Hand-over after the visit to the hearing aid accessories customer.

They want a pocket dispenser of wax filters for receiver-in-canal hearing aids. The filter sits in the receiver's sound outlet and clogs every one to four weeks. Most wearers are elderly, with stiff fingers and poor eyesight. The pack gives six changes and is then thrown away. Volume is 2,000,000 packs a year.

**In use**
- Each change takes the old filter out and fits a new one without the wearer letting go or changing grip. The old filter is thrown away with whatever pulled it out.
- Drawing out one change takes 1 to 5 N. None may drop out when the pack is shaken upside down.
- Whatever touches a filter stays out of reach of fingers until it is used.
- A used item must not go back in and stay there, whichever way up it is offered, under a 20 N fingertip push.
- The pack survives a 50 N pinch. It lives indoors and in handbags.

**Size:** at most 70 x 55 x 8 mm and 10 g, filled.

**Receiver**
- The outlet bore is 1.55 mm, clear for 1.5 mm of depth, in an end face 2.4 mm across. No standard covers it, and the customer has still to confirm the bore.
- The dome goes back over the outlet, so a filter may stand at most 0.3 mm proud.
- The first filter removed may be another make, with a 1.0 mm mouth.

**Filter:** at least 0.3 mm² open to sound, no opening that passes a 0.3 mm ball, and it must shed moisture.

---

**One grip, two jobs**

The wearer must pull one filter and fit another without changing grip, so each change needs its own small tool with two working ends. A double-ended stick is the obvious form. Stored end-on, though, it leaves one working end out in the fingers, and stored whole it leaves nothing to pinch. I put both pins side by side on the same edge of a flat grip, 7.5 mm apart. One pin is bare and pulls the old filter; the other carries the new one. The wearer shifts the tool sideways between the two steps. Pushed into a pocket pins first, the tool hides both pins and leaves its grip outside.

The tool is 13 mm wide and reaches 14.5 mm from the face of the bare pin's leg to the tip. Its plate is 1.4 mm thick, with a 3.2 mm rim at the tip and three low ribs underneath for stiff fingers.

**Six tools within 70 x 55 mm**

A finger and thumb need a bite in the holder round each grip. I use a 10.6 mm radius, which leaves 8.3 mm of the tool standing clear on its centreline. Between neighbouring bites I want a lobe wide enough for a 3 mm post with 1.4 mm of wall on each side, so the bites sit 27 mm apart along each side.

Three in a straight row then take 2 x 27 + 21.2 = 75.2 mm before the ends get any wall, which is over the limit. A round disc fails differently: six pockets 13.4 mm wide crowd at the centre and push the tips out to about 55 mm across, with nothing left for tolerance. An oval works, with one tool on each long side and four at 45 degrees. It measures 62.8 x 47.6 x 6.4 mm, and no tool tip passes its outline.

**Closed pockets without slides**

A one-piece holder would need a moving core for each of six pockets. I split it at mid-thickness into two crowned shells, so that every pocket opens towards the parting and both moulds pull straight. The shells are ABS, which is stiff and welds well. The lobes and the middle are cored out to 1.4 mm outer walls, the pocket walls beside them are 1 mm, and the gate's pip ends 0.1 mm below the face in a dimple.

Twelve hollow posts on the lower shell take pegs on the upper one: one post in each pocket and one in each lobe, so that the rim stays shut. The pegs only locate. A ridge 0.45 mm high round each peg melts in an ultrasonic weld to a bead 0.15 mm thick. Screws would add twelve bought parts, and I buy none.

For the 50 N pinch, I check the middle of the face, which spans 12 mm between pocket walls. I take a strip 12 mm wide at the dimple's thickness of 1.15 mm, with the load spread along it: (50 x 12 / 8) / (12 x 1.15² / 6) = 28 MPa. ABS yields at around 40 MPa.

**Holding a tool, and refusing a used one**

Friction alone cannot hold a tool in a pocket that needs 0.2 mm of play a side. Instead, a notch in the tool snaps round the pocket's 3 mm post. A catch stands 0.24 mm into its throat. One cheek of the notch is a tapered finger that springs aside, so 0.05 mm of moulding scatter takes only a fifth of the catch. I estimate a pull of about 3 N, still to be tested. The tool weighs under half a gram, so shaking has little to work with.

The post also stops the tool. A 20 N push at mid-height, with the post taken as a cantilever from the lower floor, gives 20 x 1.45 / 2.58 mm³ = 11 MPa.

A used tool carries the old filter on its formerly bare pin. I give that pin a slot only 1.3 mm wide. The bare barb, 1.15 mm, passes; a filter body, 1.5 mm, does not. The old filter meets the slot 1.4 mm from home, while the post's widest point passes the catch only at 0.9 mm, so the tool cannot click in unless the old filter is crushed. The slot's mouth must stay square, because a rounded one would funnel the filter in.

Turned over, a used tool would put its old filter in the wide bay and could latch. The post therefore stands 0.6 mm off the centreline, and a turned tool runs into it more than 2.5 mm short of home.

**A filter that changes hands twice**

The new filter must leave its pin for the receiver, and later leave the receiver for a barb. The three grips have to rise in that order. My estimates are 0.6 N on the pin, 1.5 N in the receiver and 3 N on the barb, all to be tested.

The filter is a cup 1.5 mm long. Its 1.5 mm body enters the 1.55 mm outlet, and three crush ribs on a 1.61 mm circle grip there. A flange 2.0 mm across and 0.2 mm thick seats on the receiver's face. Inside the mouth is a lip with a 0.9 mm opening in front of a 1.1 mm bore.

A solid barb of 1.15 mm would have to force that lip out by 0.125 mm a side, in a tube whose wall is only 0.2 mm. So I slit the pin and stand one half on a spring blade. The head closes to 0.88 mm, passes the lip and opens behind it against the bore, with 0.1 mm of ledge a side. The insertion pin is slit too, and holds the new filter by a ramped bead 0.11 mm high that lets go at a light pull.

The barrier across the far end has six windows round a hub with an eye in it. Together they open 0.39 mm², or 41% of the bore.

**Moulding the small pieces**

At 12,000,000 tools and as many filters a year, both are injection moulded. The tool is acetal, for its spring and low friction. It parts in the plane of the grip, which holds both pin axes, so the notch and slits run straight through in the direction of pull.

The filter is PP, micro-moulded along its axis. The lip is six teeth, each in line with a window, so steel reaching through the windows forms the square back of the lip and nothing is stripped off an undercut. The price is 0.2 mm webs and diameters held to about 0.02 mm.

**Assembly**

Lay the lower shell posts up, set the upper shell on by its pegs and weld. The filters come to the line with a water-repellent fluorocarbon film, laid on in bulk by low-pressure plasma after moulding. It is thinner than 0.001 mm, so the fits stand, but it is slippery, so the three filter grips must be tested with it on. The model still gives the filter as bare PP, so the film has to be added to its specification. Press a filter, flange first, onto each insertion pin. Slide the six loaded tools in, pins first, until they click.

**Check against the brief**

- Six changes: met. Each in one grip: to be tested, as it rests on the three estimated filter grips. The trial needs wearers with stiff fingers and poor eyesight; the white filter on a black tool should help them.
- Size: met, 62.8 x 47.6 x 6.4 mm. Mass: met, about 8 g.
- Draw force of 1 to 5 N, and nothing shaken out: to be tested; about 3 N estimated.
- Out of reach of fingers: met, with the new filter's flange about 7 mm inside the mouth. The mouths are open, so the pack is not dust-tight. Life in a handbag is therefore to be tested: if lint reaches the new filters, the mouths must close in round the tools.
- Used tool refused at 20 N: missed. It does not latch under a normal push, but I estimate that about 14 N crushes the old filter into the slot. A narrower slot would rub the barb, which has only 0.075 mm a side. So the slot must instead close above and below the barb and taper with it, and the pocket's guide rails must hold the tool closer in height, so that the barb doesn't rub. The rails stop 2 mm short of the leg's face, and a tilting tool doubles their play at the barb. To stay within 0.075 mm there, rails of this length could leave less than 0.04 mm a side, which is under the 0.05 mm of moulding scatter, so their length has to be worked out too. The model doesn't have the closed, tapered slot or the closer rails yet. The shells are not released for steel until a trial pocket refuses used tools at 20 N, either way up.
- 50 N pinch: to be tested. The sum above covers the middle of the face, but not the free edge of the roof over an emptied pocket.
- Receiver fit: met on the given sizes, 0.2 mm proud and 1.3 mm deep. The bore must be confirmed before steel is cut.
- Other makes with a 1.0 mm mouth: to be tested. The free barb overlaps by 0.075 mm a side, if the bore behind allows it.
- Sound and wax: met, 0.39 mm² open and no opening that passes more than 0.24 mm.
- Moisture: to be tested. Liquid can wick through bare PP, so the filters get the plasma film. Water meets such a film at about 110 degrees, and the 0.24 mm eye then holds back 4 x 0.072 N/m x 0.34 / 0.00024 m = 408 Pa, or about 42 mm of water. The windows hold back about as much. Sweat and wax may wet the film sooner.
- 2,000,000 packs a year: the processes suit it, but the filter needs a micro-moulding machine and proof that its thin walls fill.

One seam needs watching. At the four side lobes the sloping roof dips about 0.04 mm into the outer edge of the post's top. That edge should melt with the weld; I will check it on first shots.

design.py (build123d, millimetres) builds the pieces and their assembly, and ends with product, the parts list, where each made piece names the folder of its shop programs. Its other words: bodies: what moves as one, the first standing still; joins: how the copies of a body hold; joints: a tree, each at 0 in the pose drawn; after: joints that move first; holds_by: the pair that keeps a setting, or hand, or load; stops: copies that meet at the end of a range; followers: pushed along until they touch; order: each copy with the way it comes from, and how far; show: about six seconds of the product at work; set: formed after fitting; comes_out: pulls right out; limbs: a latch, tab or flap that bends as part of its piece; yearly: how many are made in a year; spec: the ratings, loads, sizes and flows of such a product.

FILE: design.py
"""Dispenser of six hearing aid wax filters, each on its own changing tool."""
from functools import cache
from math import radians, sqrt, tan

from build123d import *


# Holder: two crowned half shells that meet at z = 0
LENGTH, WIDTH, CROWN = 62.8, 47.6, 3.2
OVAL_CURVE = [(1, 0), (1, 0.6), (0.6, 1), (0, 1)]  # Bezier handles of a quarter, a little fuller than an ellipse
CROWN_CURVE = [(1, 0), (0.995, 0.65), (0.85, 1), (0.2, 1)]  # from the seam to the flat middle
SCALLOP_R, SCALLOP_DRAFT, SCALLOP_EDGE_R = 10.6, 3, 0.4
SIDE_Y, CORNER_X, CORNER_Y, CORNER_ANGLE = 26.1, 25.6, 17.4, 45  # centres of the scallops
DIMPLE_D, DIMPLE_DEPTH = 1.4, 0.25
GATE_SUNK = 0.1  # the gate breaks off below the face
GATE_D = 0.8  # the pip in the dimple, wide enough to fill the shell
WALL, RIB, DRAFT, CORE_R, ROOT_R = 1.4, 1, 1, 0.4, 0.3
END_POST_X, SIDE_POST_X, SIDE_POST_Y, PAD_T = 24, 10.7, 16.5, 0.4  # a welded post in each lobe keeps the rim shut

# Tool: the pins point to -y, and the face of the removal leg is y = 0
TOOL_W, NOSE_L, TIP_GAP = 13, 5.1, 2.3  # the tip lies TIP_GAP inside the scallop's centre
PLATE_T, RIM_T, RIM_R, EDGE_R = 1.4, 3.2, 1.5, 0.3
DISH_W, DISH_INSET, COVE_R = 13.4, 1.1, 0.8
TOOL_L, LEG_EXTRA, LEG_CHAMFER, LEG_R = 14.5, 0.3, 0.7, 0.7
FINGER_Y, FINGER_ROOT_W, FINGER_TIP_W, FINGER_GAP = 5, 2.1, 0.8, 0.7  # one cheek of the notch is a spring, so that the catch outlasts moulding scatter
CATCH, CATCH_R = 0.24, 0.35
PIN_X, BOSS_D, BOSS_TAIL_D, BOSS_L = 3.75, 2.3, 1.2, 4.5
STEM_D, BLADE_W = 0.88, 0.8  # each pin is slit, and one half of it stands on a spring blade
STUB_L, STUB_CHAMFER, STUB_SLIT_W, STUB_SLIT_Y = 1.15, 0.1, 0.3, 2.7  # insertion pin
BEAD_H, BEAD_RAMP, BEAD_LAND = 0.11, 30, 0.25
PIN_L, PIN_TIP_D, PIN_SLIT_W, PIN_SLIT_Y = 0.8, 0.35, 0.35, 5  # removal pin
STEM_L, BARB_D, BARB_LAND = 0.33, 1.15, 0.08  # the barb springs out against the bore, and also hooks other makes' lips of 1.0
GRIP_RIBS, GRIP_Y, GRIP_PITCH, GRIP_L, GRIP_R, GRIP_H = 3, 9, 1.8, 6, 0.5, 0.25  # underneath

# Pocket, in the tool's coordinates
POCKET_H, PLAY = 1.45, 0.2  # height in each shell; running clearance
POST_X, POST_Y, POST_D = 0.6, 1, 3  # off centre, so that a tool fits one way up only
PEG_D, PEG_L, PEG_CHAMFER, PEG_PLAY = 1.1, 1.5, 0.2, 0.1  # the pegs locate the shells for welding
WELD_D, WELD_W, WELD_T = 2.1, 0.8, 0.15  # the weld bead on each post
DIRECTOR_H = 0.45  # the ridge that melts down into that bead
BAY_L, BAY_CHAMFER, BAY_R = 2.3, 1.8, 0.4
SLOT_W, SHOULDER_W, SHOULDER_GAP = 1.3, 1, 0.1  # the slot passes the barb, but no used filter
RAIL_W, RAIL_FROM, RAIL_TO, RAIL_RAMP, RAIL_PLAY = 1.2, 2, 6.5, 1.2, 0.15

# Filter: it mates with the outlet bush of a miniature receiver, whose bore no standard gives
BUSH_D, BUSH_PLAY, BUSH_GRIP = 1.55, 0.05, 0.06
FILTER_L, FLANGE_D, FLANGE_T, FILTER_CHAMFER = 1.5, 2, 0.2, 0.1
BORE_D, LIP_D, LIP_L, MOUTH_CHAMFER = 1.1, 0.9, 0.25, 0.05
BODY_RIBS, BODY_RIB_R, BODY_RIB_L = 3, 0.08, 0.5  # crush ribs grip the bush
SPOKES, WEB, EYE_D, BARRIER_T = 6, 0.2, 0.24, 0.25  # the barrier: spokes, and a hub with an eye in it

SEAT = TIP_GAP + TOOL_L
POST_H = 2 * POCKET_H - WELD_T
FILTER_D, HUB_R, CUP_L = BUSH_D - BUSH_PLAY, EYE_D / 2 + WEB, FILTER_L - BARRIER_T
FLANK = POST_X - POST_D / 2  # the finger's inner face
FINGER_X, FINGER_ROOT_Y = FLANK - FINGER_TIP_W / 2, FINGER_Y - FINGER_GAP / 2
CATCH_Y = POST_Y - sqrt(CATCH * (POST_D + 2 * CATCH_R - CATCH))  # the catch just touches the seated post
STROKE, RELEASE = 14, 2
STANDING = (Align.CENTER, Align.CENTER, Align.MIN)
SCALLOPS = [
    Pos(0, -SIDE_Y) * Rot(Z=180),
    Pos(CORNER_X, -CORNER_Y) * Rot(Z=180 + CORNER_ANGLE),
    Pos(CORNER_X, CORNER_Y) * Rot(Z=-CORNER_ANGLE),
    Pos(0, SIDE_Y),
    Pos(-CORNER_X, CORNER_Y) * Rot(Z=CORNER_ANGLE),
    Pos(-CORNER_X, -CORNER_Y) * Rot(Z=180 - CORNER_ANGLE),
]
POCKETS = [scallop * Pos(0, -SEAT) for scallop in SCALLOPS]
POSTS = [pocket * Pos(POST_X, POST_Y) for pocket in POCKETS]
POSTS += [*GridLocations(2 * END_POST_X, 0, 2, 1), *GridLocations(2 * SIDE_POST_X, 2 * SIDE_POST_Y, 2, 2)]
FILTER_SEAT = Pos(-PIN_X, -LEG_EXTRA) * Rot(X=90)
REMOVER_SEAT = Pos(PIN_X, 0) * Rot(X=90)


def turned(*outline):
    """A round solid about z, from the (radius, z) corners of its outline."""
    with BuildPart() as solid:
        with BuildSketch(Plane.XZ):
            Polygon((0, outline[0][1]), *outline, (0, outline[-1][1]), align=None)
        revolve(axis=Axis.Z)
    return solid.part


def pillow(inset):
    """The crowned oval above the seam, smaller all over by inset."""
    a, b, h = LENGTH / 2 - inset, WIDTH / 2 - inset, CROWN - inset
    skin = [Face.make_bezier_surface([[(sx * a * x * size, sy * b * y * size, h * z) for x, y in OVAL_CURVE] for size, z in CROWN_CURVE])
            for sx in (1, -1) for sy in (1, -1)]
    rims = Shell(skin).edges().group_by(Axis.Z)
    return Solid(Shell([*skin, Face(Wire(rims[0])), Face(Wire(rims[-1]))]))


@cache
def shell_outside():
    """A half shell before it is hollowed: six finger scallops, and the gate's pip in its dimple."""
    with BuildPart() as body:
        add(pillow(0))
        with BuildSketch():
            with Locations(SCALLOPS):
                Circle(SCALLOP_R)
        extrude(amount=CROWN, taper=-SCALLOP_DRAFT, mode=Mode.SUBTRACT)
        walls = body.faces().filter_by(GeomType.CONE)
        fillet(walls.edges().filter_by_position(Axis.Z, SCALLOP_EDGE_R, CROWN), SCALLOP_EDGE_R)
        with BuildSketch(Plane.XY.offset(CROWN)):
            Circle(DIMPLE_D / 2)
        extrude(amount=-DIMPLE_DEPTH, mode=Mode.SUBTRACT)
        with Locations((0, 0, CROWN - DIMPLE_DEPTH)):
            Cylinder(GATE_D / 2, DIMPLE_DEPTH - GATE_SUNK, align=STANDING)
    return body.part


def pocket_outline():
    """Two side walls, and a back wall that clears the new filter."""
    with BuildSketch() as outline:
        with Locations((0, SEAT)):
            Rectangle(TOOL_W + 2 * PLAY, SEAT + BAY_L, align=(Align.CENTER, Align.MAX))
        chamfer(outline.vertices().group_by(Axis.Y)[0], BAY_CHAMFER)
    return outline.sketch


def pocket_room():
    """Half a pocket: two shoulders flank the slot for the bare pin, and ramped rails guide the tool's edges."""
    rail_z = PLATE_T / 2 + RAIL_PLAY
    with BuildPart() as room:
        with BuildSketch() as plan:
            add(pocket_outline())
            with Locations((PIN_X, -SHOULDER_GAP)), GridLocations(SLOT_W + SHOULDER_W, 0, 2, 1):
                Rectangle(SHOULDER_W, SEAT, align=(Align.CENTER, Align.MAX), mode=Mode.SUBTRACT)
            # the slot's mouth stays square, so that a used filter butts against it and isn't funnelled in
            fillet(plan.vertices().sort_by_distance((PIN_X, -SHOULDER_GAP, 0))[2:], BAY_R)
        extrude(amount=POCKET_H)
        draft(room.faces().filter_by_position(Axis.Z, PLAY, POCKET_H - PLAY), Plane.XY, DRAFT)
        fillet(room.edges().group_by(Axis.Z)[-1], ROOT_R)
        with BuildSketch(Plane.YZ.offset(TOOL_W / 2 + PLAY - RAIL_W)):
            Polygon((RAIL_FROM, rail_z), (RAIL_TO, rail_z), (RAIL_TO + RAIL_RAMP, POCKET_H), (RAIL_FROM - RAIL_RAMP, POCKET_H), align=None)
        rail = extrude(amount=RAIL_W, mode=Mode.SUBTRACT)
        mirror(rail, Plane.YZ, mode=Mode.SUBTRACT)
    return room.part


@cache
def shell_rooms():
    """All that is hollow in a half shell: the lobes and the middle, cored to an even wall, and six pockets."""
    with BuildSketch() as walled_pocket:
        add(pocket_outline())
        offset(amount=RIB, kind=Kind.INTERSECTION)
        with Locations((0, SEAT)):
            Circle(SCALLOP_R + WALL)
    with BuildPart() as rooms:
        with BuildSketch() as cores:
            Rectangle(LENGTH, WIDTH)
            with Locations(POCKETS):
                add(walled_pocket.sketch, mode=Mode.SUBTRACT)
            fillet([corner for corner in cores.vertices() if abs(corner.X) < LENGTH / 3 and abs(corner.Y) < WIDTH / 4], CORE_R)
        extrude(amount=CROWN, taper=DRAFT)
        add(pillow(WALL), mode=Mode.INTERSECT)
        roofs = rooms.faces().filter_by(GeomType.BEZIER)
        wall_edges = (rooms.faces() - roofs - rooms.faces().filter_by(Plane.XY)).edges()
        fillet([edge for edge in roofs.edges() if edge in wall_edges], ROOT_R)
        with Locations(POCKETS):
            add(pocket_room())
    return rooms.part


def pegs(welded=True):
    """Each enters a post. Round its root, on a pad that levels the roof, stands an energy director, which the weld melts into a flat bead of the same volume."""
    with BuildPart() as peg:
        with BuildSketch(Plane.XZ):
            Polygon((0, 0), (0, -PEG_L), (PEG_D / 2 - PEG_CHAMFER, -PEG_L), (PEG_D / 2, PEG_CHAMFER - PEG_L), (PEG_D / 2, 0), align=None)
            Polygon((0, 0), (POST_D / 2, 0), (POST_D / 2 + PAD_T, PAD_T), (0, PAD_T), align=None)
            with Locations((WELD_D / 2, 0)):
                if welded:
                    Rectangle(WELD_W, WELD_T, align=(Align.CENTER, Align.MAX))
                else:
                    half = WELD_W * WELD_T / DIRECTOR_H
                    Polygon((-half, 0), (0, -DIRECTOR_H), (half, 0), align=None)
        revolve(axis=Axis.Z)
    with BuildPart() as twelve:
        with Locations(Pos(Z=POCKET_H)), Locations(POSTS):
            add(peg.part)
    return twelve.part


def posts():
    """Each takes a peg of the upper shell, and is welded to that shell at its top; those in the pockets hold the tools by their notches."""
    r = POST_D / 2
    with BuildPart() as twelve:
        with Locations(Pos(Z=-POCKET_H)), Locations(POSTS):
            add(turned((r + ROOT_R + PAD_T, -PAD_T), (r, ROOT_R), (r, POST_H)))
            Cylinder((PEG_D + PEG_PLAY) / 2, POST_H, align=STANDING, mode=Mode.SUBTRACT)
    return twelve.part


def make_upper_shell(welded=True):
    with BuildPart() as shell:
        add(shell_outside())
        add(shell_rooms(), mode=Mode.SUBTRACT)
        add(pegs(welded))
    return shell.part


def make_lower_shell():
    with BuildPart() as shell:
        add(shell_outside())
        add(shell_rooms(), mode=Mode.SUBTRACT)
        mirror(about=Plane.XY, mode=Mode.REPLACE)
        add(posts())
    return shell.part


def tongue(width, tip):
    """A strip that runs from beyond the legs to an oval end at y = tip."""
    with BuildSketch() as plan:
        with BuildLine():
            nose = EllipticalCenterArc((0, tip - NOSE_L), width / 2, NOSE_L, start_angle=0, arc_size=180)
            Polyline(nose @ 1, (-width / 2, -NOSE_L), (width / 2, -NOSE_L), nose @ 0)
        make_face()
    return plan.sketch


def finger_dish():
    """The hollow in each face of the grip, which leaves a raised rim round its end."""
    with BuildPart() as dish:
        with BuildSketch(Plane.XY.offset(PLATE_T / 2)):
            add(tongue(DISH_W, TOOL_L - DISH_INSET))
        extrude(amount=RIM_T)
        fillet(dish.edges().group_by(Axis.Z)[0].sort_by(Axis.Y)[1:], COVE_R)
    return dish.part


def legs():
    """The tool's inner end: a notch between two legs, and a tapered spring finger whose catch clicks in behind the post."""
    corner = TOOL_W / 2 - LEG_CHAMFER
    with BuildPart() as end:
        with BuildSketch() as plan:
            Polygon((-corner - SEAT, SEAT - LEG_EXTRA), (-corner, -LEG_EXTRA), (POST_X, -LEG_EXTRA), (POST_X, 0), (corner, 0), (corner + SEAT, SEAT), align=None)
            with Locations((POST_X, 0)):
                Rectangle(POST_D, 2 * POST_Y, mode=Mode.SUBTRACT)
            fillet([v for v in plan.vertices() if v.Y < POST_Y / 2 and abs(v.X) > PIN_X], LEG_R)
            fillet(plan.vertices().sort_by_distance((POST_X + POST_D / 2, 0, 0))[0], CATCH_R)
            with Locations((POST_X, POST_Y)):
                Circle(POST_D / 2, mode=Mode.SUBTRACT)
            for side in (1, -1):
                tip, root = (FINGER_X + side * (width + FINGER_GAP) / 2 for width in (FINGER_TIP_W, FINGER_ROOT_W))
                SlotCenterPoint(((tip + root) / 2, (FINGER_ROOT_Y - 2 * LEG_EXTRA) / 2), (root, FINGER_ROOT_Y), FINGER_GAP, mode=Mode.SUBTRACT)
            with Locations((FLANK + CATCH - CATCH_R, CATCH_Y)):
                Circle(CATCH_R)
        extrude(amount=RIM_T / 2)
        draft(end.faces().filter_by_position(Axis.Z, PLAY, RIM_T / 2 - PLAY), Plane.XY, DRAFT)
        mirror(about=Plane.XY)
    return end.part


def insertion_pin():
    """A tapered boss and a stub that steadies the new filter; a ramped bead on its sprung half lies behind the lip, and lets go at a light pull."""
    r, crest = STEM_D / 2, LIP_L + BEAD_H / tan(radians(BEAD_RAMP))
    with BuildPart() as pin:
        add(turned((BOSS_TAIL_D / 2, -BOSS_L), (BOSS_D / 2, 0), (r, 0), (r, STUB_L - STUB_CHAMFER), (r - STUB_CHAMFER, STUB_L)))
        with Locations((BEAD_H, 0)):
            add(turned((r - 2 * BEAD_H, 2 * LIP_L - crest), (r, crest), (r, crest + BEAD_LAND), (r - 2 * BEAD_H, STUB_L - STUB_CHAMFER)))
    return pin.part


def removal_pin():
    """A tapered boss and a stem with a square-backed barb on each half; sprung together, the two make one round head that passes the old filter's lip."""
    r = STEM_D / 2
    with BuildPart() as pin:
        add(turned((BOSS_TAIL_D / 2, -BOSS_L), (BOSS_D / 2, 0), (r, 0), (r, STEM_L)))
        with GridLocations(BARB_D - STEM_D, 0, 2, 1):
            add(turned((r, STEM_L), (r, STEM_L + BARB_LAND), (PIN_TIP_D / 2, PIN_L)))
    return pin.part


def slits():
    """One through each pin, which also takes up displaced wax, and a slot that frees the removal pin's blade."""
    with BuildPart() as cuts:
        with BuildSketch():
            beside = PIN_X + (PIN_SLIT_W + FINGER_GAP) / 2 + BLADE_W
            for x, y, width in ((-PIN_X, STUB_SLIT_Y, STUB_SLIT_W), (PIN_X, PIN_SLIT_Y, PIN_SLIT_W), (beside, PIN_SLIT_Y, FINGER_GAP)):
                SlotCenterPoint((x, 0), (x, y), width)
        extrude(amount=RIM_T / 2, both=True, taper=-DRAFT)
    return cuts.part


def grip_rib():
    with BuildPart() as rib:
        with BuildSketch():
            SlotOverall(GRIP_L, 2 * GRIP_R)
            split(bisect_by=Plane.XZ)
        revolve(axis=Axis.X)
    return rib.part


def make_tool():
    """A flat grip with a raised rim, a notch whose finger catches the post, and a split pin on each leg."""
    with BuildPart() as tool:
        extrude(tongue(TOOL_W, TOOL_L), RIM_T / 2, both=True)
        fillet(tool.edges().filter_by(Plane.XY).filter_by_position(Axis.Y, 0, TOOL_L), RIM_R)
        dish = add(finger_dish(), mode=Mode.SUBTRACT)
        mirror(dish, Plane.XY, mode=Mode.SUBTRACT)
        ridges = tool.edges().filter_by(Axis.Y).sort_by(lambda edge: -abs(edge.center().Z))[:4]
        fillet(ridges, EDGE_R)
        add(legs(), mode=Mode.INTERSECT)
        with Locations(FILTER_SEAT):
            add(insertion_pin())
        with Locations(REMOVER_SEAT):
            add(removal_pin())
        add(slits(), mode=Mode.SUBTRACT)
        with Locations((0, GRIP_Y, GRIP_R - GRIP_H - PLATE_T / 2)), GridLocations(0, GRIP_PITCH, 1, GRIP_RIBS):
            add(grip_rib())
    return tool.part


def windows():
    """The outer openings of the barrier, between its hub, its spokes and the bore."""
    with BuildSketch() as openings:
        Circle(BORE_D / 2)
        RegularPolygon(HUB_R, SPOKES, major_radius=False, mode=Mode.SUBTRACT)
        with PolarLocations(BORE_D / 2, SPOKES):
            Rectangle(BORE_D, WEB, mode=Mode.SUBTRACT)
    return openings.sketch


def make_filter():
    """A thin cup along z: a flange and a lip at its mouth, and a perforated wax barrier across its far end."""
    r = FILTER_D / 2
    with BuildPart() as cup:
        add(turned((FLANGE_D / 2 - FILTER_CHAMFER, 0), (FLANGE_D / 2, FILTER_CHAMFER), (FLANGE_D / 2, FLANGE_T), (r, FLANGE_T),
                   (r, FILTER_L - FILTER_CHAMFER), (r - FILTER_CHAMFER, FILTER_L)))
        Cylinder(BORE_D / 2, CUP_L, align=STANDING, mode=Mode.SUBTRACT)
        extrude(windows(), LIP_L)  # the lip has a tooth in line with each window, through which steel forms its square back
        add(turned((LIP_D / 2 + MOUTH_CHAMFER, 0), (LIP_D / 2, MOUTH_CHAMFER), (LIP_D / 2, LIP_L)), mode=Mode.SUBTRACT)
        with BuildSketch(Plane.XY.offset(CUP_L)):
            add(windows())
            Circle(EYE_D / 2)
        extrude(amount=BARRIER_T, mode=Mode.SUBTRACT)
        with Locations((0, 0, FLANGE_T)), PolarLocations((BUSH_D + BUSH_GRIP) / 2 - BODY_RIB_R, BODY_RIBS):
            add(turned((BODY_RIB_R, 0), (BODY_RIB_R, BODY_RIB_L - 2 * BODY_RIB_R), (BODY_RIB_R / 4, BODY_RIB_L)))
    return cup.part


if __name__ == "__main__":
    seam = Pos(Z=CROWN)
    tool, wax_filter = make_tool(), make_filter()
    assembly = Compound(children=[
        seam * make_lower_shell(),  # Lower shell-1
        seam * make_upper_shell(),  # Upper shell-1
        *[seam * pocket * tool for pocket in POCKETS],  # Tool
        *[seam * pocket * FILTER_SEAT * wax_filter for pocket in POCKETS],  # Filter
    ])

WAYS = {n: list(Plane(pocket).y_dir) for n, pocket in enumerate(POCKETS, 1)}  # the way out of each pocket
LIMBS = [  # the latch's finger and the blade of the insertion pin: left edge, root and right edge in x, root in y, swing
    ("finger", FINGER_X - FINGER_ROOT_W / 2, FINGER_X, FINGER_X + FINGER_ROOT_W / 2, FINGER_ROOT_Y, 3),
    ("blade", -PIN_X, -PIN_X + STEM_D / 2, FINGER_X - FINGER_ROOT_W / 2, STUB_SLIT_Y, 2),
]
product = {
    "name": "Wax filter dispenser",
    "yearly": 2000000,
    "pieces": {
        # the shells have a fine matt texture, drawn smooth
        "Lower shell": {"folder": "lower_shell", "material": "ABS", "finish": "#3a3b40 plastic"},
        "Upper shell": {"folder": "upper_shell", "material": "ABS", "finish": "#3a3b40 plastic", "set": True},  # the ultrasonic weld melts its energy directors down
        "Tool": {"folder": "tool", "material": "acetal (POM)", "finish": "#0c0c0e plastic"},
        "Filter": {"folder": "filter", "material": "PP", "finish": "white plastic"},
    },
    "bodies": {"holder": ["Lower shell-1", "Upper shell-1"], **{f"{piece.lower()} {n}": [f"{piece}-{n}"] for piece in ("Tool", "Filter") for n in WAYS}},
    "joins": [["Upper shell-1", "Lower shell-1", "weld"]],  # ultrasonic, at the twelve posts, before the tools go in
    "joints": [
        *[{"name": f"draw {n}", "type": "slide", "on": "holder", "moves": f"tool {n}", "at": list(POCKETS[n - 1].position + (0, 0, CROWN)), "axis": way,
           "range": [0, STROKE], "comes_out": True, "holds_by": [f"finger {n}", "Lower shell-1"]} for n, way in WAYS.items()],
        # the receiver, which is no part of the pack and isn't drawn, takes the filter off its pin
        *[{"name": f"release {n}", "type": "slide", "on": f"tool {n}", "moves": f"filter {n}", "at": list((POCKETS[n - 1] * FILTER_SEAT).position + (0, 0, CROWN)),
           "axis": [-v for v in way], "range": [0, RELEASE], "after": {f"draw {n}": STROKE}, "comes_out": True, "holds_by": [f"blade {n}", f"Filter-{n}"]} for n, way in WAYS.items()],
    ],
    "stops": [{"joint": f"draw {n}", "at": 0, "between": [f"Tool-{n}", "Lower shell-1"]} for n in WAYS]
    + [{"joint": f"release {n}", "at": 0, "between": [f"Filter-{n}", f"Tool-{n}"]} for n in WAYS],
    "limbs": [{"name": f"{name} {n}", "of": f"Tool-{n}", "box": [[x0, -RELEASE, -POCKET_H], [x1, y, POCKET_H]],
               "at": list((POCKETS[n - 1] * Pos(x, y, CROWN)).position), "axis": [0, 0, -1], "range": [0, swing]}
              for name, x0, x, x1, y, swing in LIMBS for n in WAYS],
    "followers": [{"joint": f"finger {n}", "between": [f"finger {n}", "Lower shell-1"], "toward": -1} for n in WAYS]
    + [{"joint": f"blade {n}", "between": [f"blade {n}", f"Filter-{n}"], "toward": -1} for n in WAYS],
    "order": [
        {"put": ["Lower shell-1"]},
        {"put": ["Upper shell-1"], "from": [0, 0, 1], "travel": 6},
        *[step for n, way in WAYS.items() for step in (
            {"group": f"loaded tool {n}", "steps": [{"put": [f"Tool-{n}"]}, {"put": [f"Filter-{n}"], "from": [-v for v in way], "travel": RELEASE}]},
            {"put": [f"@loaded tool {n}"], "from": way, "travel": STROKE})],
    ],

    "spec": {"size": [LENGTH, WIDTH, 2 * CROWN], "grams": 8, "loads": [
        {"on": "Upper shell-1", "newtons": 50, "way": [0, 0, -1]},  # a firm pinch
        {"on": "Tool-1", "newtons": 20, "way": [0, 1, 0]}]},  # a fingertip pushes a tool home
    "show": [
        {"move": {"draw 1": STROKE}, "seconds": 1.5},
        {"move": {"release 1": RELEASE}, "seconds": 1},
        {"move": {f"draw {n}": STROKE for n in WAYS if n > 1}, "seconds": 1.5},
        {"move": {"release 1": 0}, "seconds": 0.5},
        {"move": {f"draw {n}": 0 for n in WAYS}, "seconds": 1.5},
    ],
}
